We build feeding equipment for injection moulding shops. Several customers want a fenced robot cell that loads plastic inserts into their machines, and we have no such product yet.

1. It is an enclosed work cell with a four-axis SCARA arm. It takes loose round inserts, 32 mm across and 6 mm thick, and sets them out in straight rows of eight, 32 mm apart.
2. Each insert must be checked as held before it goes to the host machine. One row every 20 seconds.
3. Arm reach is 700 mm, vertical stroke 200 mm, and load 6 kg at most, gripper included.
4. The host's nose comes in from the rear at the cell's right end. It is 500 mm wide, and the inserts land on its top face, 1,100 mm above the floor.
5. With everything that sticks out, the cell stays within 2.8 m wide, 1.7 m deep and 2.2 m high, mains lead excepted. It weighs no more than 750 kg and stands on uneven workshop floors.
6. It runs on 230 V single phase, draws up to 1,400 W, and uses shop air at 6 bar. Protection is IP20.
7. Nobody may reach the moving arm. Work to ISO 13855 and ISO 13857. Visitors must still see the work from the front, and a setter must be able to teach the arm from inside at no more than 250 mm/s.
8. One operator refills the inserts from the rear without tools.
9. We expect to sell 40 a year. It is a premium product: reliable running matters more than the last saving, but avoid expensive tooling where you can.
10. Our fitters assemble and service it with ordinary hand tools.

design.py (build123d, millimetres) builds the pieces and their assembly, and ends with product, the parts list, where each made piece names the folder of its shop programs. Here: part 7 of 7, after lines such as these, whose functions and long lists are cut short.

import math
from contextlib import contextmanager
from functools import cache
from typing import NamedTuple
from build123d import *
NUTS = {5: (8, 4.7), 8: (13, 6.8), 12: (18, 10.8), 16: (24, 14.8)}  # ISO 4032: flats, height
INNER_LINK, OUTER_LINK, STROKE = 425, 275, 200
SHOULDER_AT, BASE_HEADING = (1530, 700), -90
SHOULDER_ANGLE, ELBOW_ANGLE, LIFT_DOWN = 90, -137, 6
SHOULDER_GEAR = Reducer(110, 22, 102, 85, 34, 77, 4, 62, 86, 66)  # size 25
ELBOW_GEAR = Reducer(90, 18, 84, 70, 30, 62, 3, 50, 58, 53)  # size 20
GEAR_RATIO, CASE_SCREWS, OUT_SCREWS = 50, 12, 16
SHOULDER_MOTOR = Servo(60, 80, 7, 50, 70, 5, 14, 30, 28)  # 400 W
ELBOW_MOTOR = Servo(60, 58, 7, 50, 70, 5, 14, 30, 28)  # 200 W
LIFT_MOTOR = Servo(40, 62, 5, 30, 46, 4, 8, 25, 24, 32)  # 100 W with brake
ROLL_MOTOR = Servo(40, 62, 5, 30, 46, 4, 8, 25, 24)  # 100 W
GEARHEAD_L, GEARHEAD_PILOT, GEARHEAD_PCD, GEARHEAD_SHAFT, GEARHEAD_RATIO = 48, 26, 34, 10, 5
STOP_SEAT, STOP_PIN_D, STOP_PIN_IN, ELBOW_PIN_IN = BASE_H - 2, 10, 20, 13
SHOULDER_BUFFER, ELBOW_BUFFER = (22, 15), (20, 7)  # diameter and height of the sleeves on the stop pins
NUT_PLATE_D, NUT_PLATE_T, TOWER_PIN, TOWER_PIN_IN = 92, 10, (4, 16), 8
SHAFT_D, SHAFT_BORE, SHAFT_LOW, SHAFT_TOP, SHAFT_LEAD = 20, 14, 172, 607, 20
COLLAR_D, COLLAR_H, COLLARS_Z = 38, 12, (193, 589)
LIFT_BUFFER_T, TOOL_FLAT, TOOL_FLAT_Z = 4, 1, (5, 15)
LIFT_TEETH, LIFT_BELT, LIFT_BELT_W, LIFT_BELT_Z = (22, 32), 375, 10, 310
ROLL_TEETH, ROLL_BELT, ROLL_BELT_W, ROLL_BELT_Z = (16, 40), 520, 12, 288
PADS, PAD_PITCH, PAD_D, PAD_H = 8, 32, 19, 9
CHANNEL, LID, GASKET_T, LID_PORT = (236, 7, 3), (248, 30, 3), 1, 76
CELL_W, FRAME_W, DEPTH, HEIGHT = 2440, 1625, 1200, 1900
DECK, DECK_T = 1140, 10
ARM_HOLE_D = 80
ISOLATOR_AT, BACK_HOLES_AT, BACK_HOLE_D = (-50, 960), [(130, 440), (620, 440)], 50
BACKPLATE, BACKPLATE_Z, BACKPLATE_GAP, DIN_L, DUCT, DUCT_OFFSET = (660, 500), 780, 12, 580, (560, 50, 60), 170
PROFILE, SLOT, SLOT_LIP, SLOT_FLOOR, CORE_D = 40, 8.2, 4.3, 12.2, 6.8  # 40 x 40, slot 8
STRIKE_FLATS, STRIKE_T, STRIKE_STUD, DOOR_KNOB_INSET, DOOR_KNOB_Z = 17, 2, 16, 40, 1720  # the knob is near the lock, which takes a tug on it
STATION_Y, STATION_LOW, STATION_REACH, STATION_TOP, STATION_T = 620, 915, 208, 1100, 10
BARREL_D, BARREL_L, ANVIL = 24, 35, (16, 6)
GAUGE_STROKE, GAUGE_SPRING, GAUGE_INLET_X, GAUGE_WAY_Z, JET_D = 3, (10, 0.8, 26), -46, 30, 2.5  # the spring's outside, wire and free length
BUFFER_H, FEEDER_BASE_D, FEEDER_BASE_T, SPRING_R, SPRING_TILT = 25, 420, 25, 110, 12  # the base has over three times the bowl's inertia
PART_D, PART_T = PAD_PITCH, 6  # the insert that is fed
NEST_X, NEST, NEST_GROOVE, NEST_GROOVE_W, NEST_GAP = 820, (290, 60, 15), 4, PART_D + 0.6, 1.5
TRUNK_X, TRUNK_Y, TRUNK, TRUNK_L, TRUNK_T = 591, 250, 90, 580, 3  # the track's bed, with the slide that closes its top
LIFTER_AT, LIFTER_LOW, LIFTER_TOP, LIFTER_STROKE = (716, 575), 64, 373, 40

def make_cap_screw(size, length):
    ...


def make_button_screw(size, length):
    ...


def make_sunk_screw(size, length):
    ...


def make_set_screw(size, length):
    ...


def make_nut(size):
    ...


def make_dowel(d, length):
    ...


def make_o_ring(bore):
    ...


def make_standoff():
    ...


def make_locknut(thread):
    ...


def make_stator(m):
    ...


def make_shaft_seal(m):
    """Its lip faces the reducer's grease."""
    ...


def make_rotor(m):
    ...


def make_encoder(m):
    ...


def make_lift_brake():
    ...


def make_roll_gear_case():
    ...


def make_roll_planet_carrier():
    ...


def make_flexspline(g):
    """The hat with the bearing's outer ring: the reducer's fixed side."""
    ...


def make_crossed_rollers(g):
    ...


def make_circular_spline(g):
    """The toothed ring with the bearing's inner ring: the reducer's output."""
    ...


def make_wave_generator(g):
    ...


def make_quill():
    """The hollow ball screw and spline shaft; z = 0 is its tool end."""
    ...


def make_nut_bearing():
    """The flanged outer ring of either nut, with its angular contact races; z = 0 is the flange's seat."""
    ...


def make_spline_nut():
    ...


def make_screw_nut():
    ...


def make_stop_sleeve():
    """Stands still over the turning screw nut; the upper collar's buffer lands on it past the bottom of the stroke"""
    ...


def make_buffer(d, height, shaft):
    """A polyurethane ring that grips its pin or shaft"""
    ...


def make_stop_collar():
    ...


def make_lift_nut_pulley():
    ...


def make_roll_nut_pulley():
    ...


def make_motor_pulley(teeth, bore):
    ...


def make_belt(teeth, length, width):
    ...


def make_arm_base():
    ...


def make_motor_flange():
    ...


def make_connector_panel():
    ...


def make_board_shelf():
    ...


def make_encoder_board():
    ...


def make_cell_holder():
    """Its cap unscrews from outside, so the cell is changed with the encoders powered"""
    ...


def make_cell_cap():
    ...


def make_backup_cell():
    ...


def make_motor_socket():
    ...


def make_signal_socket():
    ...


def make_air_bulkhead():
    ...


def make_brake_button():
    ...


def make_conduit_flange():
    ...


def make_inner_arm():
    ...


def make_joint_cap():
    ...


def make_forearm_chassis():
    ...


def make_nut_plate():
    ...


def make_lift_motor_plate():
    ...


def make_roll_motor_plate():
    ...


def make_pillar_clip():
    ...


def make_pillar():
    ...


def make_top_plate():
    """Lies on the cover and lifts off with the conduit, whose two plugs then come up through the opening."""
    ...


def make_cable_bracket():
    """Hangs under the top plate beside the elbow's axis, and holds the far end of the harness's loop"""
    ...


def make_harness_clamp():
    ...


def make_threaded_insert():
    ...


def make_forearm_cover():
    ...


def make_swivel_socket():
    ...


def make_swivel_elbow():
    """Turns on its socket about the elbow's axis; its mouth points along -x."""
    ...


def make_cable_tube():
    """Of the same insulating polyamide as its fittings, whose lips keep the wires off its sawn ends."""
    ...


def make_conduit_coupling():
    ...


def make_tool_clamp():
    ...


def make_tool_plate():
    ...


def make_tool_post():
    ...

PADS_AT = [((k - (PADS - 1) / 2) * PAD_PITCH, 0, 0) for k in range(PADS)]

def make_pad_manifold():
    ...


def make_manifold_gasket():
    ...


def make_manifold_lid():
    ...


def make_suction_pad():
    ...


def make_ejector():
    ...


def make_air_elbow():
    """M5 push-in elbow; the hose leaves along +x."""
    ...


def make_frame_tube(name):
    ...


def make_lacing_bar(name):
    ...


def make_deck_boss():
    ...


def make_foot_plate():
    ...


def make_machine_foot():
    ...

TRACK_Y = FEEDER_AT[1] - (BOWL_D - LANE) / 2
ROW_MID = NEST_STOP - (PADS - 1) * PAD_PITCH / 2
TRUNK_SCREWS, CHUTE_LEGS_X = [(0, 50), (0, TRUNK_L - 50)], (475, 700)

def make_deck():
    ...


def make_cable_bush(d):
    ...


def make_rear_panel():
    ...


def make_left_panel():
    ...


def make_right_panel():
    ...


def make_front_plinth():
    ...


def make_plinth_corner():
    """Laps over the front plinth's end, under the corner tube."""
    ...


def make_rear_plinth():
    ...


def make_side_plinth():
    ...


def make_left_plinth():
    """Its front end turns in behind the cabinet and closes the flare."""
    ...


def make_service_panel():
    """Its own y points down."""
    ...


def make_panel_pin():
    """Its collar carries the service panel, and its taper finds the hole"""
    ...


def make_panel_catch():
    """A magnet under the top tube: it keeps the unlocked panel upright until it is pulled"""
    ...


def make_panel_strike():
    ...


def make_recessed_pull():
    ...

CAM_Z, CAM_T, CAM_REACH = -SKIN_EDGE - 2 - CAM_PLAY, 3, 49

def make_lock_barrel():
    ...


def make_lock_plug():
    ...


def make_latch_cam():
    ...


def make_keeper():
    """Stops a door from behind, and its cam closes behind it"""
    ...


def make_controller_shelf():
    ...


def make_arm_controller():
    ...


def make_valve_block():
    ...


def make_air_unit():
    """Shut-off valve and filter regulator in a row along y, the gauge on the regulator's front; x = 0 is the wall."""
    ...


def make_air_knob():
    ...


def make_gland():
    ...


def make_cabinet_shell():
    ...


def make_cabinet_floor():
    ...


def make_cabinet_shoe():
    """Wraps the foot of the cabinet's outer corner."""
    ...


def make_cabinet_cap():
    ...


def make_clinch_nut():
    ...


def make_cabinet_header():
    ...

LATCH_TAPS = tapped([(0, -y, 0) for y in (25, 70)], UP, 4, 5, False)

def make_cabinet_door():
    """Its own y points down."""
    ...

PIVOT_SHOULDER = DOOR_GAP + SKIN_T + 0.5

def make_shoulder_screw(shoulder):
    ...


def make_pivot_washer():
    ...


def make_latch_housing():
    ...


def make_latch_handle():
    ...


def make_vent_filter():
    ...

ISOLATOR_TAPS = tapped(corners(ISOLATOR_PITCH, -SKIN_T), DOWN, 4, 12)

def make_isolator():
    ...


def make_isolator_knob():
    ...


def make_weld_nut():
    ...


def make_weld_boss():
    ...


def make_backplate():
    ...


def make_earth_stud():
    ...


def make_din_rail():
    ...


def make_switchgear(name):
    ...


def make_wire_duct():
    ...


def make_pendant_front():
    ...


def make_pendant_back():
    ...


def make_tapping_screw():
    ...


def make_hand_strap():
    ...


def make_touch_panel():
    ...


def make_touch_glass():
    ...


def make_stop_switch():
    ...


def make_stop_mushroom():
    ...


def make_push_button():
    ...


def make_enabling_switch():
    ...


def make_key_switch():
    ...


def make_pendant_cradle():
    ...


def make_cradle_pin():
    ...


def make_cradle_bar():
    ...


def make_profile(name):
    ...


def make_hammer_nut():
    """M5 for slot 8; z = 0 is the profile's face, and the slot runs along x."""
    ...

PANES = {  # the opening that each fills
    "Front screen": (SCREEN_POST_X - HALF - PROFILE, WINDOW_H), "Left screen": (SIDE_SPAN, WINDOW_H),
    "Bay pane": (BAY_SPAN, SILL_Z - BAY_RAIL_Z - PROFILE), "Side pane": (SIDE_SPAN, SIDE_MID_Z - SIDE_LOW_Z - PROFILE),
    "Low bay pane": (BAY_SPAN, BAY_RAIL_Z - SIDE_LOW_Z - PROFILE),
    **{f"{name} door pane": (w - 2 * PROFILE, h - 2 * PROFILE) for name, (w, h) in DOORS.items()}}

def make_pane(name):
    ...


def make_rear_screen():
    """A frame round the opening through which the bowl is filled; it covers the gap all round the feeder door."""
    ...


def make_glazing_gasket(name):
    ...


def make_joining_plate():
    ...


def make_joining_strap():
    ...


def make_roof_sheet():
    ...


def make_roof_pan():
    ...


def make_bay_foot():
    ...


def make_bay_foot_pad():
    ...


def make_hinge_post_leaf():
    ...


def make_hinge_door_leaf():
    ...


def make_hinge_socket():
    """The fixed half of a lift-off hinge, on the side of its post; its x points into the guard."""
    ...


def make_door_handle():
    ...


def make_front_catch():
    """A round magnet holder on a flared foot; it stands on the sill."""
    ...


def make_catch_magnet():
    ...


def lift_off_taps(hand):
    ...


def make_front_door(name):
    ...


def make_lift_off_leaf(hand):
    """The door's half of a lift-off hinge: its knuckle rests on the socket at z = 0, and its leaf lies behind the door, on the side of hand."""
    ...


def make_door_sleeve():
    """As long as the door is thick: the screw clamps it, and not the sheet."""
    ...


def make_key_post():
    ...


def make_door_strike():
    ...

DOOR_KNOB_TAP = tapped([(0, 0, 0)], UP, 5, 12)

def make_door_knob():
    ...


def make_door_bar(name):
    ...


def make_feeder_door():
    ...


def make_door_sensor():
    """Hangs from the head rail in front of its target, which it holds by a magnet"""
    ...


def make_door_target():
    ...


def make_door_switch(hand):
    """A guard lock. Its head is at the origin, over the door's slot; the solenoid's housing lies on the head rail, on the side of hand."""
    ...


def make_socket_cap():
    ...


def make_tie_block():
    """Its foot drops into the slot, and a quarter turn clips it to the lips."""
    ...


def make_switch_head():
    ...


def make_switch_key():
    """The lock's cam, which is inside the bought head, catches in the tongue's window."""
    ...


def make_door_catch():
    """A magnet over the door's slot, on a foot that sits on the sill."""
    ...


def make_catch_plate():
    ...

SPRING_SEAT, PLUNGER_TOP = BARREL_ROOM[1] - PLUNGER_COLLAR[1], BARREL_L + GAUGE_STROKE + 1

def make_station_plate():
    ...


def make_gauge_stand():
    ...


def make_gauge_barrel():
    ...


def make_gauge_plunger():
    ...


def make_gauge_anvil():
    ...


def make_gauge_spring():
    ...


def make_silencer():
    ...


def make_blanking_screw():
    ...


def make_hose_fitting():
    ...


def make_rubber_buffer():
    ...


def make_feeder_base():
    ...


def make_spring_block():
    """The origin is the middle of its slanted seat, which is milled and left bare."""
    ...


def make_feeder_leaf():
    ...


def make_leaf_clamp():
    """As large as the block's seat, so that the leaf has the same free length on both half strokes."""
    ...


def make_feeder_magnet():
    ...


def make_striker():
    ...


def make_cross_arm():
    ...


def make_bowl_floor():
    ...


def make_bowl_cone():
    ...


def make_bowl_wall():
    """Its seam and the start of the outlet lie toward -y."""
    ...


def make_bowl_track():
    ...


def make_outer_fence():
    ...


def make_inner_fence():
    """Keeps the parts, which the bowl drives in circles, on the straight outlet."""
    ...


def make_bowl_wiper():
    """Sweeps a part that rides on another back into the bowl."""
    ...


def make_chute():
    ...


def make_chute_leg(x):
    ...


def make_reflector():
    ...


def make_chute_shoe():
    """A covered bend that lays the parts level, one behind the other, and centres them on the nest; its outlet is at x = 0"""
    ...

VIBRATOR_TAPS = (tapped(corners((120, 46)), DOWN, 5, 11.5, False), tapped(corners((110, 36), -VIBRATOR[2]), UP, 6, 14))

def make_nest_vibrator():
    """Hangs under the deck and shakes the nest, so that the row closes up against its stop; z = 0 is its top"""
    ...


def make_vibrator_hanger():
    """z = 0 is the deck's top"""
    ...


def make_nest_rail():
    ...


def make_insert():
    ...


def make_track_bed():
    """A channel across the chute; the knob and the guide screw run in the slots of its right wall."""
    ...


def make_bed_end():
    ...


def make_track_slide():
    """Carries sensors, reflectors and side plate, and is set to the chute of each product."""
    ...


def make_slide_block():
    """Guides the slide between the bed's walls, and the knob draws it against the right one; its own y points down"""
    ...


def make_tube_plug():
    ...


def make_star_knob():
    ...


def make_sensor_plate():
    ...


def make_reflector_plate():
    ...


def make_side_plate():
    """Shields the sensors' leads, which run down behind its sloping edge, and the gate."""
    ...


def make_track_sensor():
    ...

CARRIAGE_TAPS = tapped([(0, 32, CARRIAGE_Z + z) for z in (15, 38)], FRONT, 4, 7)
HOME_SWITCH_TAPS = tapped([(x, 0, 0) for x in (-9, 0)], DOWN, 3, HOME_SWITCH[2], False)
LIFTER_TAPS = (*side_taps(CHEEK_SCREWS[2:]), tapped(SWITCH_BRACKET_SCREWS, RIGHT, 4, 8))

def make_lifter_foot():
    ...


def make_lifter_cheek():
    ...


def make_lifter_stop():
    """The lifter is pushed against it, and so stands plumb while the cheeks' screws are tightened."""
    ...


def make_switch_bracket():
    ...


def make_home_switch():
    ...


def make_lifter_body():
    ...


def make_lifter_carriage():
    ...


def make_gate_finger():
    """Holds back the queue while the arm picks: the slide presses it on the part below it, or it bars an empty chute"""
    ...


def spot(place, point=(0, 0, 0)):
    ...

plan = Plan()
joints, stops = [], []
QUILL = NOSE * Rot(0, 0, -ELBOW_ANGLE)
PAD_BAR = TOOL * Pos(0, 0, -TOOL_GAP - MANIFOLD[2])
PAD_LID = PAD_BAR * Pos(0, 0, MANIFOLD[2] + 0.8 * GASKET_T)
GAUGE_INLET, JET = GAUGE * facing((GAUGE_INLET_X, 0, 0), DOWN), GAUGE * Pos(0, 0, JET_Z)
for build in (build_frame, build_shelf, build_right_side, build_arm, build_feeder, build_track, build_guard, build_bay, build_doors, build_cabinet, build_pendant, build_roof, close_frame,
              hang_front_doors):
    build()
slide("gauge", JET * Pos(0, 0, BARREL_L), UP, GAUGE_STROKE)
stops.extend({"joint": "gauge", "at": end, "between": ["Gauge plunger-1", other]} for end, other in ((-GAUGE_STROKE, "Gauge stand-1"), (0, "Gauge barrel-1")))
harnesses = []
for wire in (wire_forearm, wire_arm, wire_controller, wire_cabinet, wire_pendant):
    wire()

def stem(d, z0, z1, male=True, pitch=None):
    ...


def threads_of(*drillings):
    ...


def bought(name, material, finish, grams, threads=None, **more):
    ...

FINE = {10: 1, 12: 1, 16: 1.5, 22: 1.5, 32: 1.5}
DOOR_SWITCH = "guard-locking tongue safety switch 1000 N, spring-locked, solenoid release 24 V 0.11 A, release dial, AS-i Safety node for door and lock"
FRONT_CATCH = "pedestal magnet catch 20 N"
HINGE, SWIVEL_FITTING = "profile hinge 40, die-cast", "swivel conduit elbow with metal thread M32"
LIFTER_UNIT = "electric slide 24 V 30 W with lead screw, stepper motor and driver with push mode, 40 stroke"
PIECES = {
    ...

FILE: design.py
    "Recessed pull": bought("snap-in recessed pull 124 x 64", "ABS", "#77787a plastic", 35),
    "Panel pin": bought("tapered locating pin 8 x 22 with collar, M5", "stainless steel 304", "stainless steel", 9, stem(5, 0, -8)),
    "Panel catch": bought("magnet catch 40 N, ferrite between steel poles", "PA6", "black plastic", 30),
    "Lock barrel": bought("quarter-turn cam lock with detent, triangle key", "zinc", "chrome", 45, stem(22, 0, -20, pitch=1.5)),
    "Lock plug": bought("quarter-turn cam lock with detent, triangle key", "zinc", "chrome", 25, stem(5, CAM_Z - CAM_T, CAM_Z + 9, False)),
    "Latch housing": bought("flush cabinet latch with detent", "zinc", "chrome", 130, threads_of(LATCH_TAPS)),
    "Latch handle": bought("flush cabinet latch with detent", "zinc", "chrome", 70, stem(5, CAM_Z - CAM_T, CAM_Z + 9, False)),
    "Pivot screw": bought("shoulder screw 6 x 5, M5", "stainless steel 304", "stainless steel", 5, stem(5, 0, -9)),
    "Pivot washer": bought("thrust washer 6 x 12 x 3", "acetal (POM)", "white plastic", 0.4),
    "Vent filter": bought("cabinet vent filter 150", "ABS", "white plastic", 130),
    "Gland": bought("cable gland M16", "PA6", "white plastic", 8, stem(16, 0, -8, pitch=1.5)),
    "Pendant gland": bought("cable gland M16, black", "PA6", "black plastic", 8, stem(16, 0, -8, pitch=1.5)),
    "Weld nut": bought("weld nut DIN 929 M5", "stainless steel 304", "stainless steel", 1.6, stem(5, 0, 4, False)),
    "Weld boss": bought("weld boss M6 x 12", "stainless steel 304", "stainless steel", 12, stem(6, BACKPLATE_GAP, 2, False)),
    "DIN rail": bought("mounting rail EN 60715 35 x 7.5", "steel", "zinc steel", 200),
    "Wire duct": bought("slotted wiring duct 50 x 60", "PVC", "grey plastic", 220),
    "Isolator": bought("main switch 2 poles 230 V 20 A, four-hole front mounting", "PA6-GF30", "grey plastic", 90, threads_of(ISOLATOR_TAPS)),
    "Isolator knob": bought("main switch handle, lockable", "PA6-GF30", "red plastic", 35),
    "Breaker": bought("circuit breaker 2 poles 230 V C10", "PA6-GF30", "light grey plastic", 230),
    "Contactor": bought("contactor 230 V 12 A, coil 24 V", "PA6-GF30", "grey plastic", 320),
    "Feeder controller": bought("vibratory feeder controller 230 V 3 A, two outputs, 40 to 120 Hz, fused", "PC", "dark grey plastic", 450),
    "Power supply": bought("power supply 230 V to 24 V 5 A", "aluminium", "aluminium", 600),
    "Fuse block": bought("electronic fuse 24 V, four channels of 2 A", "PC", "grey plastic", 110),
    "Safety relay": bought("configurable safety relay 24 V with AS-i Safety master, two-channel stop, mode and enabling inputs and instant and delayed 2 A outputs", "PC", "yellow plastic", 300),
    "PLC": bought("PLC 24 V, 14 inputs, 10 outputs, Ethernet", "PC", "dark grey plastic", 420),
    "Mains terminals": bought("two-tier terminal block 400 V 24 A, with a bridged earth section", "PA6", "grey plastic", 90),
    "Terminal block": bought("two-tier terminal block 48 ways 10 A", "PA6", "grey plastic", 190),
    "Pillar clip": bought("cable tie clip for a 12 mm rod", "PA6", "black plastic", 1),
    "Tie block": bought("quarter-turn cable tie clip for slot 8", "PA6", "black plastic", 2),
    "Socket cap": bought("push-on 8 mm cap for an unused socket", "TPU", "black plastic", 2),
    "Earth stud": {"bought": "STUD M5x16"},
    "Arm controller": bought("robot controller 230 V 1 kW with four servo drives, safe torque off, safe stop 1 and safely monitored speed and zone", "steel", "dark grey paint", 10000),
    "Valve block": bought("solenoid valve 3/2 24 V 1 W on a sub-base with a back-pressure switch", "aluminium", "aluminium", 280),
    "Air unit": bought("filter regulator G1/4 with shut-off valve and gauge", "aluminium", "light grey paint", 620),
    "Air knob": bought("filter regulator G1/4 with shut-off valve and gauge", "acetal (POM)", "#e01822 plastic", 25),
    "Touch panel": bought("touch panel 7 inch 24 V 5 W", "PC", "#aebbd0 plastic", 380),
    "Touch glass": bought("touch panel 7 inch 24 V 5 W", "glass", "#4d5468 plastic", 50),
    "Stop switch": bought("emergency stop 2 NC 24 V with collar", "PA6", "#f5c400 plastic", 35, stem(16, 0, -12, pitch=1.5)),
    "Stop mushroom": bought("emergency stop 2 NC 24 V with collar", "PA6", "#e01822 plastic", 10),
    "Enabling switch": bought("three-position enabling switch 16 mm, two channels, 24 V 1 A", "PA6", "black rubber", 12, stem(16, 0, -12, pitch=1.5)),
    "Key switch": bought("key switch 16 mm 2 NO 24 V 1 A", "PA6", "black plastic", 22, stem(16, 0, -12, pitch=1.5)),
    **{f"{name} button": bought(f"push button 16 mm 24 V 1 A, {name.lower()}", "PA6", f"{colour} plastic", 14, stem(16, 0, -12, pitch=1.5))
       for name, colour in (("Yellow", "#f5a800"), ("Red", "#e01822"), ("Green", "#16a58c"))},
    "Hand strap": bought("hand strap 56 wide", "fabric", "black fabric", 20),
    "Hammer nut": bought("hammer nut M5, slot 8", "steel", "zinc steel", 3, stem(5, -2, -SLOT_LIP - 3.2, False)),
    **{f"{name} gasket": bought(f"glazing gasket for slot 8, {2 * sum(size) + 80:.0f} long", "rubber EPDM", "black rubber", round(0.09 * sum(size))) for name, size in PANES.items()},
    "Hinge post leaf": bought(HINGE, "zinc", "aluminium", 60),
    "Hinge door leaf": bought(HINGE, "zinc", "aluminium", 55),
    "Hinge socket": bought("frame half of a lift-off hinge for slot 8, die-cast", "zinc", "aluminium", 95),
    "Front catch": bought(FRONT_CATCH, "zinc", "aluminium", 62),
    "Catch magnet": bought(FRONT_CATCH, "steel", "blackened steel", 2),
    **{f"{side} lift-off leaf": bought(f"door half of a lift-off hinge for panels, {side.lower()} hand, die-cast with a steel pin", "zinc", "aluminium", 90, threads_of(lift_off_taps(hand)))
       for side, hand in (("Left", 1), ("Right", -1))},
    "Door sleeve": bought("flanged spacer sleeve 5.3 x 8 x 8, flange 15", "stainless steel 304", "stainless steel", 4),
    "Door strike": bought("strike button for a magnet catch, with M5 stud", "steel", "zinc steel", 6, stem(5, 0, -STRIKE_STUD)),
    "Door knob": bought("clear mushroom knob 26 with M5 brass bush", "PC", "clear", 13, threads_of(DOOR_KNOB_TAP)),
    "Door sensor": bought("RFID safety sensor 24 V with magnet latch 18 N, AS-i Safety node", "PA6-GF30", "black plastic", 110),
    "Door target": bought("coded target with magnet for an RFID safety sensor", "PA6-GF30", "black plastic", 25),
    "Door handle": bought("offset bar handle 425", "PA6-GF30", "#22272e plastic", 220),
    **{f"{side} door switch": bought(DOOR_SWITCH, "PA6-GF30", "black plastic", 340) for side in ("Left", "Right")},
    "Switch head": bought(DOOR_SWITCH, "PA6-GF30", "#f2641a plastic", 25),
    "Black switch head": bought(DOOR_SWITCH, "PA6-GF30", "black plastic", 25),
    "Switch key": bought("actuator tongue for a guard-locking safety switch", "stainless steel 304", "stainless steel", 38),
    "Door catch": bought("magnetic door catch 40 N", "zinc", "aluminium", 80),
    "Catch plate": bought("strike plate for a magnetic catch", "steel", "zinc steel", 40),
    "Hose fitting": bought("straight push-in fitting M10 for 8 mm hose, with sealing ring", "brass", "chrome", 30, stem(10, 0, -8)),
    "Blanking screw": bought("blanking screw M5 with sealing ring", "brass", "chrome", 2, stem(5, 0, -4)),
    "Silencer": bought("exhaust throttle with silencer M5", "brass", "chrome", 6, stem(5, 0, -4)),
    "Rubber buffer": bought("rubber buffer 40 x 25, M8 stud and M8 socket", "rubber NR", "black rubber", 70, stem(8, 0, -9) + stem(8, BUFFER_H, BUFFER_H - 12, False)),
    "Feeder magnet": bought("vibrator magnet 230 V 1 A", "steel", "black paint", 2600),
    "Insert": bought("moulded insert 32 x 6", "PA6", "#c8a24a plastic", 5, prop=True),
    "Guide screw": bought("shoulder screw 6 x 4, M5", "stainless steel 304", "stainless steel", 5, stem(5, 0, -9)),
    "Tube plug": bought("flush tube plug 80 x 80", "LDPE", "grey plastic", 22),
    "Star knob": bought("star knob 25 with steel stud M6 x 12", "PA6", "black plastic", 10, stem(6, 0, -12)),
    "Track sensor": bought("retro-reflective photoelectric sensor M12 24 V PNP, coaxial, polarised, 1 mm beam", "brass", "chrome", 25, stem(12, 0, -22, pitch=1)),
    "Reflector": bought("self-adhesive microprism reflector 20 x 12", "acrylic", "red plastic", 1),
    "Nest sensor": bought("photoelectric sensor M12 24 V PNP with background suppression, 2 to 15 mm", "brass", "chrome", 25, stem(12, 0, -22, pitch=1)),
    "Nest vibrator": bought("counterbalanced linear vibratory feeder drive 230 V 0.1 A, for a 0.7 kg rail", "steel", "black paint", 3200, threads_of(*VIBRATOR_TAPS)),

    "Lifter body": bought(LIFTER_UNIT, "aluminium", "black paint", 1300, threads_of(*LIFTER_TAPS)),
    "Home switch": bought("flat inductive sensor 28 x 16 x 10, 24 V PNP, 2 mm, with M3 bushes and M8 lead", "PBT-GF30", "black plastic", 12, threads_of(HOME_SWITCH_TAPS)),
    "Lifter carriage": bought(LIFTER_UNIT, "aluminium", "aluminium", 100, threads_of(CARRIAGE_TAPS)),
    **{f"Locknut M{d}": bought(f"locknut M{d} x {pitch}", "brass", "chrome", d / 4, stem(d, 0, 3, False, pitch)) for d, pitch in FINE.items()},
    **{f"Nut M{d}": {"bought": f"ISO4032 M{d}"} for d in NUTS},
    **{f"O-ring {d}": {"bought": f"ORING {d}x1.5"} for g in (SHOULDER_GEAR, ELBOW_GEAR) for d in (g.case_seal, g.out_seal)},
    "Foot dowel": {"bought": "ISO2338 6x16"},
    "Tower dowel": {"bought": "ISO2338 4x16"},
    "Stop pin": {"bought": "ISO2338 10x35"},
    "Elbow stop pin": {"bought": "ISO2338 10x20"},
    "Threaded insert": {"bought": "INSERT M4x6"},
    "Clinch nut": {"bought": "CLINCH M4"},
    "Standoff": {"bought": "STANDOFF M3x8"},
    "Tapping screw": {"bought": "TAPPING 2.9x9.5"},
    **plan.screws_used}


def reach_pose(x, y):
    """Joint values that bring the tool over x, y, square to the cell."""
    dx, dy = x - SHOULDER_AT[0], y - SHOULDER_AT[1]
    elbow = -math.acos((dx ** 2 + dy ** 2 - INNER_LINK ** 2 - OUTER_LINK ** 2) / (2 * INNER_LINK * OUTER_LINK))
    shoulder = math.degrees(math.atan2(dy, dx) - math.atan2(OUTER_LINK * math.sin(elbow), INNER_LINK + OUTER_LINK * math.cos(elbow)))
    fold = math.degrees(elbow) - ELBOW_ANGLE
    return {"shoulder": round(shoulder, 2), "elbow": round(fold, 2), "roll": round(-shoulder - fold, 2)}


def copies(piece, shape):
    return [place * shape for place in plan.places[piece]]


if __name__ == "__main__":
    assembly = Compound(children=[
        *copies("Front low tube", make_frame_tube("Front low tube")),  # Front low tube
        *copies("Rear low tube", make_frame_tube("Rear low tube")),  # Rear low tube
        *copies("Side low tube", make_frame_tube("Side low tube")),  # Side low tube
        *copies("Corner tube", make_frame_tube("Corner tube")),  # Corner tube
        *copies("Middle tube", make_frame_tube("Middle tube")),  # Middle tube
        *copies("Front top tube", make_frame_tube("Front top tube")),  # Front top tube
        *copies("Foot plate", make_foot_plate()),  # Foot plate
        *copies("Rear top tube", make_frame_tube("Rear top tube")),  # Rear top tube
        *copies("Level lacing bar", make_lacing_bar("Level lacing bar")),  # Level lacing bar
        *copies("Upright lacing bar", make_lacing_bar("Upright lacing bar")),  # Upright lacing bar
        *copies("Station tube", make_frame_tube("Station tube")),  # Station tube
        *copies("Side top tube", make_frame_tube("Side top tube")),  # Side top tube
        *copies("Deck bearer", make_frame_tube("Deck bearer")),  # Deck bearer
        *copies("Deck boss", make_deck_boss()),  # Deck boss
        *copies("Keeper", make_keeper()),  # Keeper
        *copies("Weld boss", make_weld_boss()),  # Weld boss
        *copies("Button screw M6x10", make_button_screw(6, 10)),  # Button screw M6x10
        *copies("Nut M16", make_nut(16)),  # Nut M16
        *copies("Machine foot", make_machine_foot()),  # Machine foot
        *copies("Tube plug", make_tube_plug()),  # Tube plug
        *copies("Deck", make_deck()),  # Deck
        *copies("Sunk screw M8x25", make_sunk_screw(8, 25)),  # Sunk screw M8x25
        *copies("Cable bush", make_cable_bush(BACK_HOLE_D)),  # Cable bush
        *copies("Large cable bush", make_cable_bush(ARM_HOLE_D)),  # Large cable bush
        *copies("Foot dowel", make_dowel(6, 16)),  # Foot dowel
        *copies("Controller shelf", make_controller_shelf()),  # Controller shelf
        *copies("Button screw M5x10", make_button_screw(5, 10)),  # Button screw M5x10
        *copies("Arm controller", make_arm_controller()),  # Arm controller
        *copies("Button screw M5x12", make_button_screw(5, 12)),  # Button screw M5x12
        *copies("Valve block", make_valve_block()),  # Valve block
        *copies("Nut M5", make_nut(5)),  # Nut M5
        *copies("Right panel", make_right_panel()),  # Right panel
        *copies("Gland", make_gland()),  # Gland
        *copies("Locknut M16", make_locknut(16)),  # Locknut M16
        *copies("Air unit", make_air_unit()),  # Air unit
        *copies("Air knob", make_air_knob()),  # Air knob
        *copies("Station arm", make_profile("Station arm")),  # Station arm
        *copies("Cap screw M8x20", make_cap_screw(8, 20)),  # Cap screw M8x20
        *copies("Button screw M8x20", make_button_screw(8, 20)),  # Button screw M8x20
        *copies("Station post", make_profile("Station post")),  # Station post
        *copies("Station plate", make_station_plate()),  # Station plate
        *copies("Gauge stand", make_gauge_stand()),  # Gauge stand
        *copies("Hose fitting", make_hose_fitting()),  # Hose fitting
        *copies("Blanking screw", make_blanking_screw()),  # Blanking screw
        *copies("Gauge spring", make_gauge_spring()),  # Gauge spring
        *copies("Gauge barrel", make_gauge_barrel()),  # Gauge barrel
        *copies("Gauge plunger", make_gauge_plunger()),  # Gauge plunger
        *copies("Gauge anvil", make_gauge_anvil()),  # Gauge anvil
        *copies("Silencer", make_silencer()),  # Silencer
        *copies("Arm base", make_arm_base()),  # Arm base
        *copies("Stop pin", make_dowel(STOP_PIN_D, 35)),  # Stop pin
        *copies("Shoulder buffer", make_buffer(*SHOULDER_BUFFER, STOP_PIN_D)),  # Shoulder buffer
        *copies("Motor flange", make_motor_flange()),  # Motor flange
        *copies("Shoulder stator", make_stator(SHOULDER_MOTOR)),  # Shoulder stator
        *copies("Shoulder encoder", make_encoder(SHOULDER_MOTOR)),  # Shoulder encoder
        *copies("Shoulder rotor", make_rotor(SHOULDER_MOTOR)),  # Shoulder rotor
        *copies("Shoulder shaft seal", make_shaft_seal(SHOULDER_MOTOR)),  # Shoulder shaft seal
        *copies("Cap screw M5x14", make_cap_screw(5, 14)),  # Cap screw M5x14
        *copies("Shoulder wave generator", make_wave_generator(SHOULDER_GEAR)),  # Shoulder wave generator
        *copies("Cap screw M5x12", make_cap_screw(5, 12)),  # Cap screw M5x12
        *copies("O-ring 86", make_o_ring(86)),  # O-ring 86
        *copies("Shoulder flexspline", make_flexspline(SHOULDER_GEAR)),  # Shoulder flexspline
        *copies("Shoulder crossed rollers", make_crossed_rollers(SHOULDER_GEAR)),  # Shoulder crossed rollers
        *copies("Shoulder circular spline", make_circular_spline(SHOULDER_GEAR)),  # Shoulder circular spline
        *copies("O-ring 66", make_o_ring(66)),  # O-ring 66
        *copies("Cap screw M4x40", make_cap_screw(4, 40)),  # Cap screw M4x40
        *copies("Conduit flange", make_conduit_flange()),  # Conduit flange
        *copies("Cap screw M4x10", make_cap_screw(4, 10)),  # Cap screw M4x10
        *copies("Inner arm", make_inner_arm()),  # Inner arm
        *copies("Cap screw M4x16", make_cap_screw(4, 16)),  # Cap screw M4x16
        *copies("Cap screw M10x20", make_cap_screw(10, 20)),  # Cap screw M10x20
        *copies("Elbow stop pin", make_dowel(STOP_PIN_D, 20)),  # Elbow stop pin
        *copies("Elbow buffer", make_buffer(*ELBOW_BUFFER, STOP_PIN_D)),  # Elbow buffer
        *copies("Forearm chassis", make_forearm_chassis()),  # Forearm chassis
        *copies("Tower dowel", make_dowel(*TOWER_PIN)),  # Tower dowel
        *copies("Elbow stator", make_stator(ELBOW_MOTOR)),  # Elbow stator
        *copies("Elbow encoder", make_encoder(ELBOW_MOTOR)),  # Elbow encoder
        *copies("Elbow rotor", make_rotor(ELBOW_MOTOR)),  # Elbow rotor
        *copies("Elbow shaft seal", make_shaft_seal(ELBOW_MOTOR)),  # Elbow shaft seal
        *copies("Cap screw M5x16", make_cap_screw(5, 16)),  # Cap screw M5x16
        *copies("Elbow wave generator", make_wave_generator(ELBOW_GEAR)),  # Elbow wave generator
        *copies("O-ring 58", make_o_ring(58)),  # O-ring 58
        *copies("Elbow flexspline", make_flexspline(ELBOW_GEAR)),  # Elbow flexspline
        *copies("Elbow crossed rollers", make_crossed_rollers(ELBOW_GEAR)),  # Elbow crossed rollers
        *copies("Elbow circular spline", make_circular_spline(ELBOW_GEAR)),  # Elbow circular spline
        *copies("O-ring 53", make_o_ring(53)),  # O-ring 53
        *copies("Cap screw M3x25", make_cap_screw(3, 25)),  # Cap screw M3x25
        *copies("Spline nut bearing", make_nut_bearing()),  # Spline nut bearing
        *copies("Spline nut", make_spline_nut()),  # Spline nut
        *copies("Roll nut pulley", make_roll_nut_pulley()),  # Roll nut pulley
        *copies("Roll belt", make_belt(ROLL_TEETH, ROLL_BELT, ROLL_BELT_W)),  # Roll belt
        *copies("Roll motor plate", make_roll_motor_plate()),  # Roll motor plate
        *copies("Roll stator", make_stator(ROLL_MOTOR)),  # Roll stator
        *copies("Roll encoder", make_encoder(ROLL_MOTOR)),  # Roll encoder
        *copies("Roll rotor", make_rotor(ROLL_MOTOR)),  # Roll rotor
        *copies("Roll gear case", make_roll_gear_case()),  # Roll gear case
        *copies("Roll planet carrier", make_roll_planet_carrier()),  # Roll planet carrier
        *copies("Roll motor pulley", make_motor_pulley(ROLL_TEETH[0], GEARHEAD_SHAFT)),  # Roll motor pulley
        *copies("Set screw M3x5", make_set_screw(3, 5)),  # Set screw M3x5
        *copies("Cap screw M4x12", make_cap_screw(4, 12)),  # Cap screw M4x12
        *copies("Nut plate", make_nut_plate()),  # Nut plate
        *copies("Screw nut bearing", make_nut_bearing()),  # Screw nut bearing
        *copies("Screw nut", make_screw_nut()),  # Screw nut
        *copies("Quill", make_quill()),  # Quill
        *copies("Stop sleeve", make_stop_sleeve()),  # Stop sleeve
        *copies("Cap screw M4x20", make_cap_screw(4, 20)),  # Cap screw M4x20
        *copies("Lift belt", make_belt(LIFT_TEETH, LIFT_BELT, LIFT_BELT_W)),  # Lift belt
        *copies("Lift nut pulley", make_lift_nut_pulley()),  # Lift nut pulley
        *copies("Lift motor plate", make_lift_motor_plate()),  # Lift motor plate
        *copies("Lift stator", make_stator(LIFT_MOTOR)),  # Lift stator
        *copies("Lift encoder", make_encoder(LIFT_MOTOR)),  # Lift encoder
        *copies("Lift rotor", make_rotor(LIFT_MOTOR)),  # Lift rotor
        *copies("Lift brake", make_lift_brake()),  # Lift brake
        *copies("Lift motor pulley", make_motor_pulley(LIFT_TEETH[0], LIFT_MOTOR.shaft_d)),  # Lift motor pulley
        *copies("Set screw M6x20", make_set_screw(6, 20)),  # Set screw M6x20
        *copies("Pillar", make_pillar()),  # Pillar
        *copies("Pillar clip", make_pillar_clip()),  # Pillar clip
        *copies("Cap screw M3x16", make_cap_screw(3, 16)),  # Cap screw M3x16
        *copies("Joint cap", make_joint_cap()),  # Joint cap
        *copies("Button screw M3x8", make_button_screw(3, 8)),  # Button screw M3x8
        *copies("Forearm cover", make_forearm_cover()),  # Forearm cover
        *copies("Threaded insert", make_threaded_insert()),  # Threaded insert
        *copies("Button screw M3x10", make_button_screw(3, 10)),  # Button screw M3x10
        *copies("Top plate", make_top_plate()),  # Top plate
        *copies("Air bulkhead", make_air_bulkhead()),  # Air bulkhead
        *copies("Locknut M10", make_locknut(10)),  # Locknut M10
        *copies("Signal socket", make_signal_socket()),  # Signal socket
        *copies("Locknut M12", make_locknut(12)),  # Locknut M12
        *copies("Brake button", make_brake_button()),  # Brake button
        *copies("Swivel socket", make_swivel_socket()),  # Swivel socket
        *copies("Swivel elbow", make_swivel_elbow()),  # Swivel elbow
        *copies("Locknut M32", make_locknut(32)),  # Locknut M32
        *copies("Cable tube", make_cable_tube()),  # Cable tube
        *copies("Conduit coupling", make_conduit_coupling()),  # Conduit coupling
        *copies("Cable bracket", make_cable_bracket()),  # Cable bracket
        *copies("Clinch nut", make_clinch_nut()),  # Clinch nut
        *copies("Button screw M4x6", make_button_screw(4, 6)),  # Button screw M4x6
        *copies("Harness clamp", make_harness_clamp()),  # Harness clamp
        *copies("Button screw M4x8", make_button_screw(4, 8)),  # Button screw M4x8
        *copies("Sunk screw M4x12", make_sunk_screw(4, 12)),  # Sunk screw M4x12
        *copies("Button screw M4x10", make_button_screw(4, 10)),  # Button screw M4x10
        *copies("Board shelf", make_board_shelf()),  # Board shelf
        *copies("Standoff", make_standoff()),  # Standoff
        *copies("Encoder board", make_encoder_board()),  # Encoder board
        *copies("Connector panel", make_connector_panel()),  # Connector panel
        *copies("Motor socket", make_motor_socket()),  # Motor socket
        *copies("Cell holder", make_cell_holder()),  # Cell holder
        *copies("Locknut M22", make_locknut(22)),  # Locknut M22
        *copies("Backup cell", make_backup_cell()),  # Backup cell
        *copies("Cell cap", make_cell_cap()),  # Cell cap
        *copies("Lift buffer", make_buffer(COLLAR_D, LIFT_BUFFER_T, SHAFT_D)),  # Lift buffer
        *copies("Stop collar", make_stop_collar()),  # Stop collar
        *copies("Pad manifold", make_pad_manifold()),  # Pad manifold
        *copies("Manifold gasket", make_manifold_gasket()),  # Manifold gasket
        *copies("Manifold lid", make_manifold_lid()),  # Manifold lid
        *copies("Button screw M3x12", make_button_screw(3, 12)),  # Button screw M3x12
        *copies("Air elbow", make_air_elbow()),  # Air elbow
        *copies("Suction pad", make_suction_pad()),  # Suction pad
        *copies("Tool post", make_tool_post()),  # Tool post
        *copies("Sunk screw M5x20", make_sunk_screw(5, 20)),  # Sunk screw M5x20
        *copies("Tool plate", make_tool_plate()),  # Tool plate
        *copies("Ejector", make_ejector()),  # Ejector
        *copies("Cap screw M3x30", make_cap_screw(3, 30)),  # Cap screw M3x30
        *copies("Tool clamp", make_tool_clamp()),  # Tool clamp
        *copies("Cap screw M5x20", make_cap_screw(5, 20)),  # Cap screw M5x20
        *copies("Set screw M6x12", make_set_screw(6, 12)),  # Set screw M6x12
        *copies("Cap screw M5x35", make_cap_screw(5, 35)),  # Cap screw M5x35
        *copies("Rubber buffer", make_rubber_buffer()),  # Rubber buffer
        *copies("Feeder base", make_feeder_base()),  # Feeder base
        *copies("Spring block", make_spring_block()),  # Spring block
        *copies("Cap screw M8x35", make_cap_screw(8, 35)),  # Cap screw M8x35
        *copies("Set screw M8x50", make_set_screw(8, 50)),  # Set screw M8x50
        *copies("Nut M8", make_nut(8)),  # Nut M8
        *copies("Feeder magnet", make_feeder_magnet()),  # Feeder magnet
        *copies("Cross arm", make_cross_arm()),  # Cross arm
        *copies("Striker", make_striker()),  # Striker
        *copies("Feeder leaf", make_feeder_leaf()),  # Feeder leaf
        *copies("Leaf clamp", make_leaf_clamp()),  # Leaf clamp
        *copies("Cap screw M8x30", make_cap_screw(8, 30)),  # Cap screw M8x30
        *copies("Bowl floor", make_bowl_floor()),  # Bowl floor
        *copies("Bowl cone", make_bowl_cone()),  # Bowl cone
        *copies("Bowl wall", make_bowl_wall()),  # Bowl wall
        *copies("Bowl track", make_bowl_track()),  # Bowl track
        *copies("Outer fence", make_outer_fence()),  # Outer fence
        *copies("Inner fence", make_inner_fence()),  # Inner fence
        *copies("Bowl wiper", make_bowl_wiper()),  # Bowl wiper
        *copies("Sunk screw M5x12", make_sunk_screw(5, 12)),  # Sunk screw M5x12
        *copies("Vibrator hanger", make_vibrator_hanger()),  # Vibrator hanger
        *copies("Nest vibrator", make_nest_vibrator()),  # Nest vibrator
        *copies("Cap screw M6x14", make_cap_screw(6, 14)),  # Cap screw M6x14
        *copies("Nest sensor", make_track_sensor()),  # Nest sensor
        *copies("Nest rail", make_nest_rail()),  # Nest rail
        *copies("Sunk screw M5x25", make_sunk_screw(5, 25)),  # Sunk screw M5x25
        *copies("Chute shoe", make_chute_shoe()),  # Chute shoe
        *copies("Insert", make_insert()),  # Insert
        *copies("Track bed", make_track_bed()),  # Track bed
        *copies("Bed end", make_bed_end()),  # Bed end
        *copies("Slide block", make_slide_block()),  # Slide block
        *copies("Track slide", make_track_slide()),  # Track slide
        *copies("Side plate", make_side_plate()),  # Side plate
        *copies("Reflector plate", make_reflector_plate()),  # Reflector plate
        *copies("Guide screw", make_shoulder_screw(TRUNK_T + 1)),  # Guide screw
        *copies("Star knob", make_star_knob()),  # Star knob
        *copies("Chute", make_chute()),  # Chute
        *copies("Long chute leg", make_chute_leg(CHUTE_LEGS_X[0])),  # Long chute leg
        *copies("Short chute leg", make_chute_leg(CHUTE_LEGS_X[1])),  # Short chute leg
        *copies("Reflector", make_reflector()),  # Reflector
        *copies("Sensor plate", make_sensor_plate()),  # Sensor plate
        *copies("Track sensor", make_track_sensor()),  # Track sensor
        *copies("Lifter foot", make_lifter_foot()),  # Lifter foot
        *copies("Lifter stop", make_lifter_stop()),  # Lifter stop
        *copies("Lifter cheek", make_lifter_cheek()),  # Lifter cheek
        *copies("Switch bracket", make_switch_bracket()),  # Switch bracket
        *copies("Home switch", make_home_switch()),  # Home switch
        *copies("Lifter body", make_lifter_body()),  # Lifter body
        *copies("Lifter carriage", make_lifter_carriage()),  # Lifter carriage
        *copies("Gate finger", make_gate_finger()),  # Gate finger
        *copies("Front sill", make_profile("Front sill")),  # Front sill
        *copies("Front screen post", make_profile("Front screen post")),  # Front screen post
        *copies("Front head rail", make_profile("Front head rail")),  # Front head rail
        *copies("Side rail", make_profile("Side rail")),  # Side rail
        *copies("Rear head rail", make_profile("Rear head rail")),  # Rear head rail
        *copies("Rear screen post", make_profile("Rear screen post")),  # Rear screen post
        *copies("Rear sill", make_profile("Rear sill")),  # Rear sill
        *copies("Sunk screw M5x35", make_sunk_screw(5, 35)),  # Sunk screw M5x35
        *copies("Front screen", make_pane("Front screen")),  # Front screen
        *copies("Front screen gasket", make_glazing_gasket("Front screen")),  # Front screen gasket
        *copies("Corner post", make_profile("Corner post")),  # Corner post
        *copies("Joint post", make_profile("Joint post")),  # Joint post
        *copies("Left screen", make_pane("Left screen")),  # Left screen
        *copies("Left screen gasket", make_glazing_gasket("Left screen")),  # Left screen gasket
        *copies("Rear screen", make_rear_screen()),  # Rear screen
        *copies("Bay post", make_profile("Bay post")),  # Bay post
        *copies("Bay foot", make_bay_foot()),  # Bay foot
        *copies("Bay foot pad", make_bay_foot_pad()),  # Bay foot pad
        *copies("Nut M12", make_nut(12)),  # Nut M12
        *copies("Front bay leg", make_profile("Front bay leg")),  # Front bay leg
        *copies("Rear bay leg", make_profile("Rear bay leg")),  # Rear bay leg
        *copies("Bay rail", make_profile("Bay rail")),  # Bay rail
        *copies("Bay pane", make_pane("Bay pane")),  # Bay pane
        *copies("Bay pane gasket", make_glazing_gasket("Bay pane")),  # Bay pane gasket
        *copies("Low bay pane", make_pane("Low bay pane")),  # Low bay pane
        *copies("Low bay pane gasket", make_glazing_gasket("Low bay pane")),  # Low bay pane gasket
        *copies("Side pane", make_pane("Side pane")),  # Side pane
        *copies("Side pane gasket", make_glazing_gasket("Side pane")),  # Side pane gasket
        *copies("Hammer nut", make_hammer_nut()),  # Hammer nut
        *copies("Joining plate", make_joining_plate()),  # Joining plate
        *copies("Joining strap", make_joining_strap()),  # Joining strap
        *copies("Right door switch", make_door_switch(-1)),  # Right door switch
        *copies("Switch head", make_switch_head()),  # Switch head
        *copies("Left door switch", make_door_switch(1)),  # Left door switch
        *copies("Door catch", make_door_catch()),  # Door catch
        *copies("Button screw M5x20", make_button_screw(5, 20)),  # Button screw M5x20
        *copies("Front catch", make_front_catch()),  # Front catch
        *copies("Catch magnet", make_catch_magnet()),  # Catch magnet
        *copies("Hinge socket", make_hinge_socket()),  # Hinge socket
        *copies("Switch key", make_switch_key()),  # Switch key
        *copies("Catch plate", make_catch_plate()),  # Catch plate
        *copies("Black switch head", make_switch_head()),  # Black switch head
        *copies("Rear door stile", make_profile("Rear door stile")),  # Rear door stile
        *copies("Rear door rail", make_profile("Rear door rail")),  # Rear door rail
        *copies("Rear door pane", make_pane("Rear door pane")),  # Rear door pane
        *copies("Rear door pane gasket", make_glazing_gasket("Rear door pane")),  # Rear door pane gasket
        *copies("Door handle", make_door_handle()),  # Door handle
        *copies("Hinge post leaf", make_hinge_post_leaf()),  # Hinge post leaf
        *copies("Hinge door leaf", make_hinge_door_leaf()),  # Hinge door leaf
        *copies("Bay door rail", make_profile("Bay door rail")),  # Bay door rail
        *copies("Bay door pane", make_pane("Bay door pane")),  # Bay door pane
        *copies("Bay door pane gasket", make_glazing_gasket("Bay door pane")),  # Bay door pane gasket
        *copies("Side door stile", make_profile("Side door stile")),  # Side door stile
        *copies("Side door rail", make_profile("Side door rail")),  # Side door rail
        *copies("Side door pane", make_pane("Side door pane")),  # Side door pane
        *copies("Side door pane gasket", make_glazing_gasket("Side door pane")),  # Side door pane gasket
        *copies("Door sensor", make_door_sensor()),  # Door sensor
        *copies("Feeder door", make_feeder_door()),  # Feeder door
        *copies("Hinge bar", make_door_bar("Hinge bar")),  # Hinge bar
        *copies("Door stiffener", make_door_bar("Door stiffener")),  # Door stiffener
        *copies("Door target", make_door_target()),  # Door target
        *copies("Socket cap", make_socket_cap()),  # Socket cap
        *copies("Tie block", make_tie_block()),  # Tie block
        *copies("Cabinet shell", make_cabinet_shell()),  # Cabinet shell
        *copies("Cabinet header", make_cabinet_header()),  # Cabinet header
        *copies("Cabinet floor", make_cabinet_floor()),  # Cabinet floor
        *copies("Cabinet shoe", make_cabinet_shoe()),  # Cabinet shoe
        *copies("Weld nut", make_weld_nut()),  # Weld nut
        *copies("Vent filter", make_vent_filter()),  # Vent filter
        *copies("Backplate", make_backplate()),  # Backplate
        *copies("Earth stud", make_earth_stud()),  # Earth stud
        *copies("DIN rail", make_din_rail()),  # DIN rail
        *copies("Wire duct", make_wire_duct()),  # Wire duct
        *copies("Breaker", make_switchgear("Breaker")),  # Breaker
        *copies("Mains terminals", make_switchgear("Mains terminals")),  # Mains terminals
        *copies("Contactor", make_switchgear("Contactor")),  # Contactor
        *copies("Feeder controller", make_switchgear("Feeder controller")),  # Feeder controller
        *copies("Power supply", make_switchgear("Power supply")),  # Power supply
        *copies("Fuse block", make_switchgear("Fuse block")),  # Fuse block
        *copies("Safety relay", make_switchgear("Safety relay")),  # Safety relay
        *copies("PLC", make_switchgear("PLC")),  # PLC
        *copies("Terminal block", make_switchgear("Terminal block")),  # Terminal block
        *copies("Isolator", make_isolator()),  # Isolator
        *copies("Isolator knob", make_isolator_knob()),  # Isolator knob
        *copies("Button screw M4x16", make_button_screw(4, 16)),  # Button screw M4x16
        *copies("Pivot washer", make_pivot_washer()),  # Pivot washer
        *copies("Cabinet door", make_cabinet_door()),  # Cabinet door
        *copies("Latch housing", make_latch_housing()),  # Latch housing
        *copies("Latch handle", make_latch_handle()),  # Latch handle
        *copies("Pivot screw", make_shoulder_screw(PIVOT_SHOULDER)),  # Pivot screw
        *copies("Latch cam", make_latch_cam()),  # Latch cam
        *copies("Cabinet cap", make_cabinet_cap()),  # Cabinet cap
        *copies("Cradle bar", make_cradle_bar()),  # Cradle bar
        *copies("Pendant cradle", make_pendant_cradle()),  # Pendant cradle
        *copies("Cradle pin", make_cradle_pin()),  # Cradle pin
        *copies("Pendant back", make_pendant_back()),  # Pendant back
        *copies("Pendant gland", make_gland()),  # Pendant gland
        *copies("Enabling switch", make_enabling_switch()),  # Enabling switch
        *copies("Hand strap", make_hand_strap()),  # Hand strap
        *copies("Tapping screw", make_tapping_screw()),  # Tapping screw
        *copies("Pendant front", make_pendant_front()),  # Pendant front
        *copies("Touch panel", make_touch_panel()),  # Touch panel
        *copies("Touch glass", make_touch_glass()),  # Touch glass
        *copies("Stop switch", make_stop_switch()),  # Stop switch
        *copies("Stop mushroom", make_stop_mushroom()),  # Stop mushroom
        *copies("Key switch", make_key_switch()),  # Key switch
        *copies("Yellow button", make_push_button()),  # Yellow button
        *copies("Red button", make_push_button()),  # Red button
        *copies("Green button", make_push_button()),  # Green button
        *copies("Roof sheet", make_roof_sheet()),  # Roof sheet
        *copies("Roof pan", make_roof_pan()),  # Roof pan
        *copies("Front plinth", make_front_plinth()),  # Front plinth
        *copies("Rear plinth", make_rear_plinth()),  # Rear plinth
        *copies("Side plinth", make_side_plinth()),  # Side plinth
        *copies("Left plinth", make_left_plinth()),  # Left plinth
        *copies("Plinth corner", make_plinth_corner()),  # Plinth corner
        *copies("Panel pin", make_panel_pin()),  # Panel pin
        *copies("Panel catch", make_panel_catch()),  # Panel catch
        *copies("Service panel", make_service_panel()),  # Service panel
        *copies("Panel strike", make_panel_strike()),  # Panel strike
        *copies("Recessed pull", make_recessed_pull()),  # Recessed pull
        *copies("Lock barrel", make_lock_barrel()),  # Lock barrel
        *copies("Lock plug", make_lock_plug()),  # Lock plug
        *copies("Left panel", make_left_panel()),  # Left panel
        *copies("Rear panel", make_rear_panel()),  # Rear panel
        *copies("Front left door", make_front_door("Front left door")),  # Front left door
        *copies("Front right door", make_front_door("Front right door")),  # Front right door
        *copies("Front bay door", make_front_door("Front bay door")),  # Front bay door
        *copies("Door sleeve", make_door_sleeve()),  # Door sleeve
        *copies("Left lift-off leaf", make_lift_off_leaf(1)),  # Left lift-off leaf
        *copies("Right lift-off leaf", make_lift_off_leaf(-1)),  # Right lift-off leaf
        *copies("Key post", make_key_post()),  # Key post
        *copies("Door strike", make_door_strike()),  # Door strike
        *copies("Door knob", make_door_knob()),  # Door knob
    ])
    pick_depth = DECK + NEST[2] - NEST_GROOVE + PART_T + PAD_H + 0.1 - PAD_BAR.position.Z
    gauge_depth = JET.position.Z + PLUNGER_TOP + ANVIL[1] + PAD_H + 0.1 - PAD_BAR.position.Z
    product = {
        "name": "Enclosed SCARA robot work cell",
        "yearly": 40,
        "pieces": PIECES,
        "bodies": plan.bodies,
        "joins": plan.joins,
        "joints": joints,
        "stops": stops,
        "springs": [{"copy": "Gauge spring-1", "from": ["frame", spot(JET)], "to": ["gauge", spot(JET, (0, 0, SPRING_SEAT))]}],
        "couples": [
            *({"follows": f"{axis.lower()} rotor", "drive": axis.lower(), "ratio": ratio, "between": [f"{axis} wave generator-1", f"{axis} {part}-1"], "unit": True}
              for axis, ratio, part in (("Shoulder", GEAR_RATIO + 1, "circular spline"), ("Elbow", -GEAR_RATIO - 1, "flexspline"))),
            {"follows": "screw nut", "drive": "lift", "ratio": -360 / SHAFT_LEAD, "between": ["Screw nut-1", "Quill-1"], "unit": True},  # it also turns once with each turn of roll
            {"follows": "lift rotor", "drive": "screw nut", "between": ["Lift motor pulley-1", "Lift nut pulley-1"], "belt": "Lift belt-1"},
            {"follows": "roll pulley", "drive": "roll", "between": ["Roll motor pulley-1", "Roll nut pulley-1"], "belt": "Roll belt-1"},
            {"follows": "roll rotor", "drive": "roll pulley", "ratio": GEARHEAD_RATIO, "between": ["Roll rotor-1", "Roll planet carrier-1"], "unit": True},
            {"follows": "swivel", "drive": "elbow", "ratio": -1, "cable": True}],
        "drives": [
            {"joint": "shoulder", "by": ["Shoulder stator-1", "Shoulder rotor-1"], "rated": 51, "peak": 127, "speed": 375},
            {"joint": "elbow", "by": ["Elbow stator-1", "Elbow rotor-1"], "rated": 25, "peak": 73, "speed": 588},
            {"joint": "lift", "by": ["Lift stator-1", "Lift rotor-1"], "rated": 130, "peak": 390, "speed": 1100, "brake": True, "with": "roll"},
            {"joint": "roll", "by": ["Roll stator-1", "Roll rotor-1"], "rated": 3.6, "peak": 10, "speed": 2000},
            {"joint": "gate", "by": ["Lifter body-1", "Lifter carriage-1"], "rated": 60, "peak": 100, "speed": 250}],

        "tools": [{"on": "Quill-1", "at": spot(QUILL, (0, 0, SHAFT_LOW)), "payload_kg": 6}],
        "tolerances": {"together": [["Nut plate", "Forearm chassis"]]},  # the tower's dowel holes get their last pass through both, with the nuts in line
        "harnesses": harnesses,
        "order": plan.steps,
        "show": [
            {"move": {"shoulder": -85, "elbow": 15, "roll": 50}, "seconds": 0.7},
            {"move": {**reach_pose(NEST_X + ROW_MID, TRACK_Y), "gate": -LIFTER_STROKE}, "seconds": 0.7},
            {"move": {"lift": pick_depth}, "seconds": 0.5},
            {"move": {"lift": 0}, "seconds": 0.5},
            {"move": {"shoulder": -45, "elbow": 20, "roll": 40, "gate": 0}, "seconds": 0.9},
            {"move": reach_pose(JET.position.X + (PADS - 1) * PAD_PITCH / 2, STATION_Y), "seconds": 0.6},
            {"move": {"lift": gauge_depth}, "seconds": 0.3},
            {"move": {"lift": gauge_depth - GAUGE_STROKE, "gauge": -GAUGE_STROKE}, "seconds": 0.2},
            {"move": {"lift": 0, "gauge": 0}, "seconds": 0.3},
            {"move": reach_pose(2100, 560), "seconds": 0.5},
            {"move": {"lift": -180}, "seconds": 0.6},
            {"move": {"lift": 0, "roll": -355}, "seconds": 0.9},
            {"move": {"shoulder": 0, "elbow": 0, "roll": 0}, "seconds": 0.9}],
        "spec": {"size": [CELL_W, None, HEIGHT], "volts": 230, "watts": 1400, "ip": 20,
                 "flows": [{"of": "air", "bar": 0.8, "in": spot(PAD_BAR * Pos(PADS_AT[0]), (0, 0, -3)), "out": spot(PAD_LID, (10 - LID_PORT, 0, LID[2] + 14)), "bore": 1.5}],  # vacuum
                 "grams": 580000}}
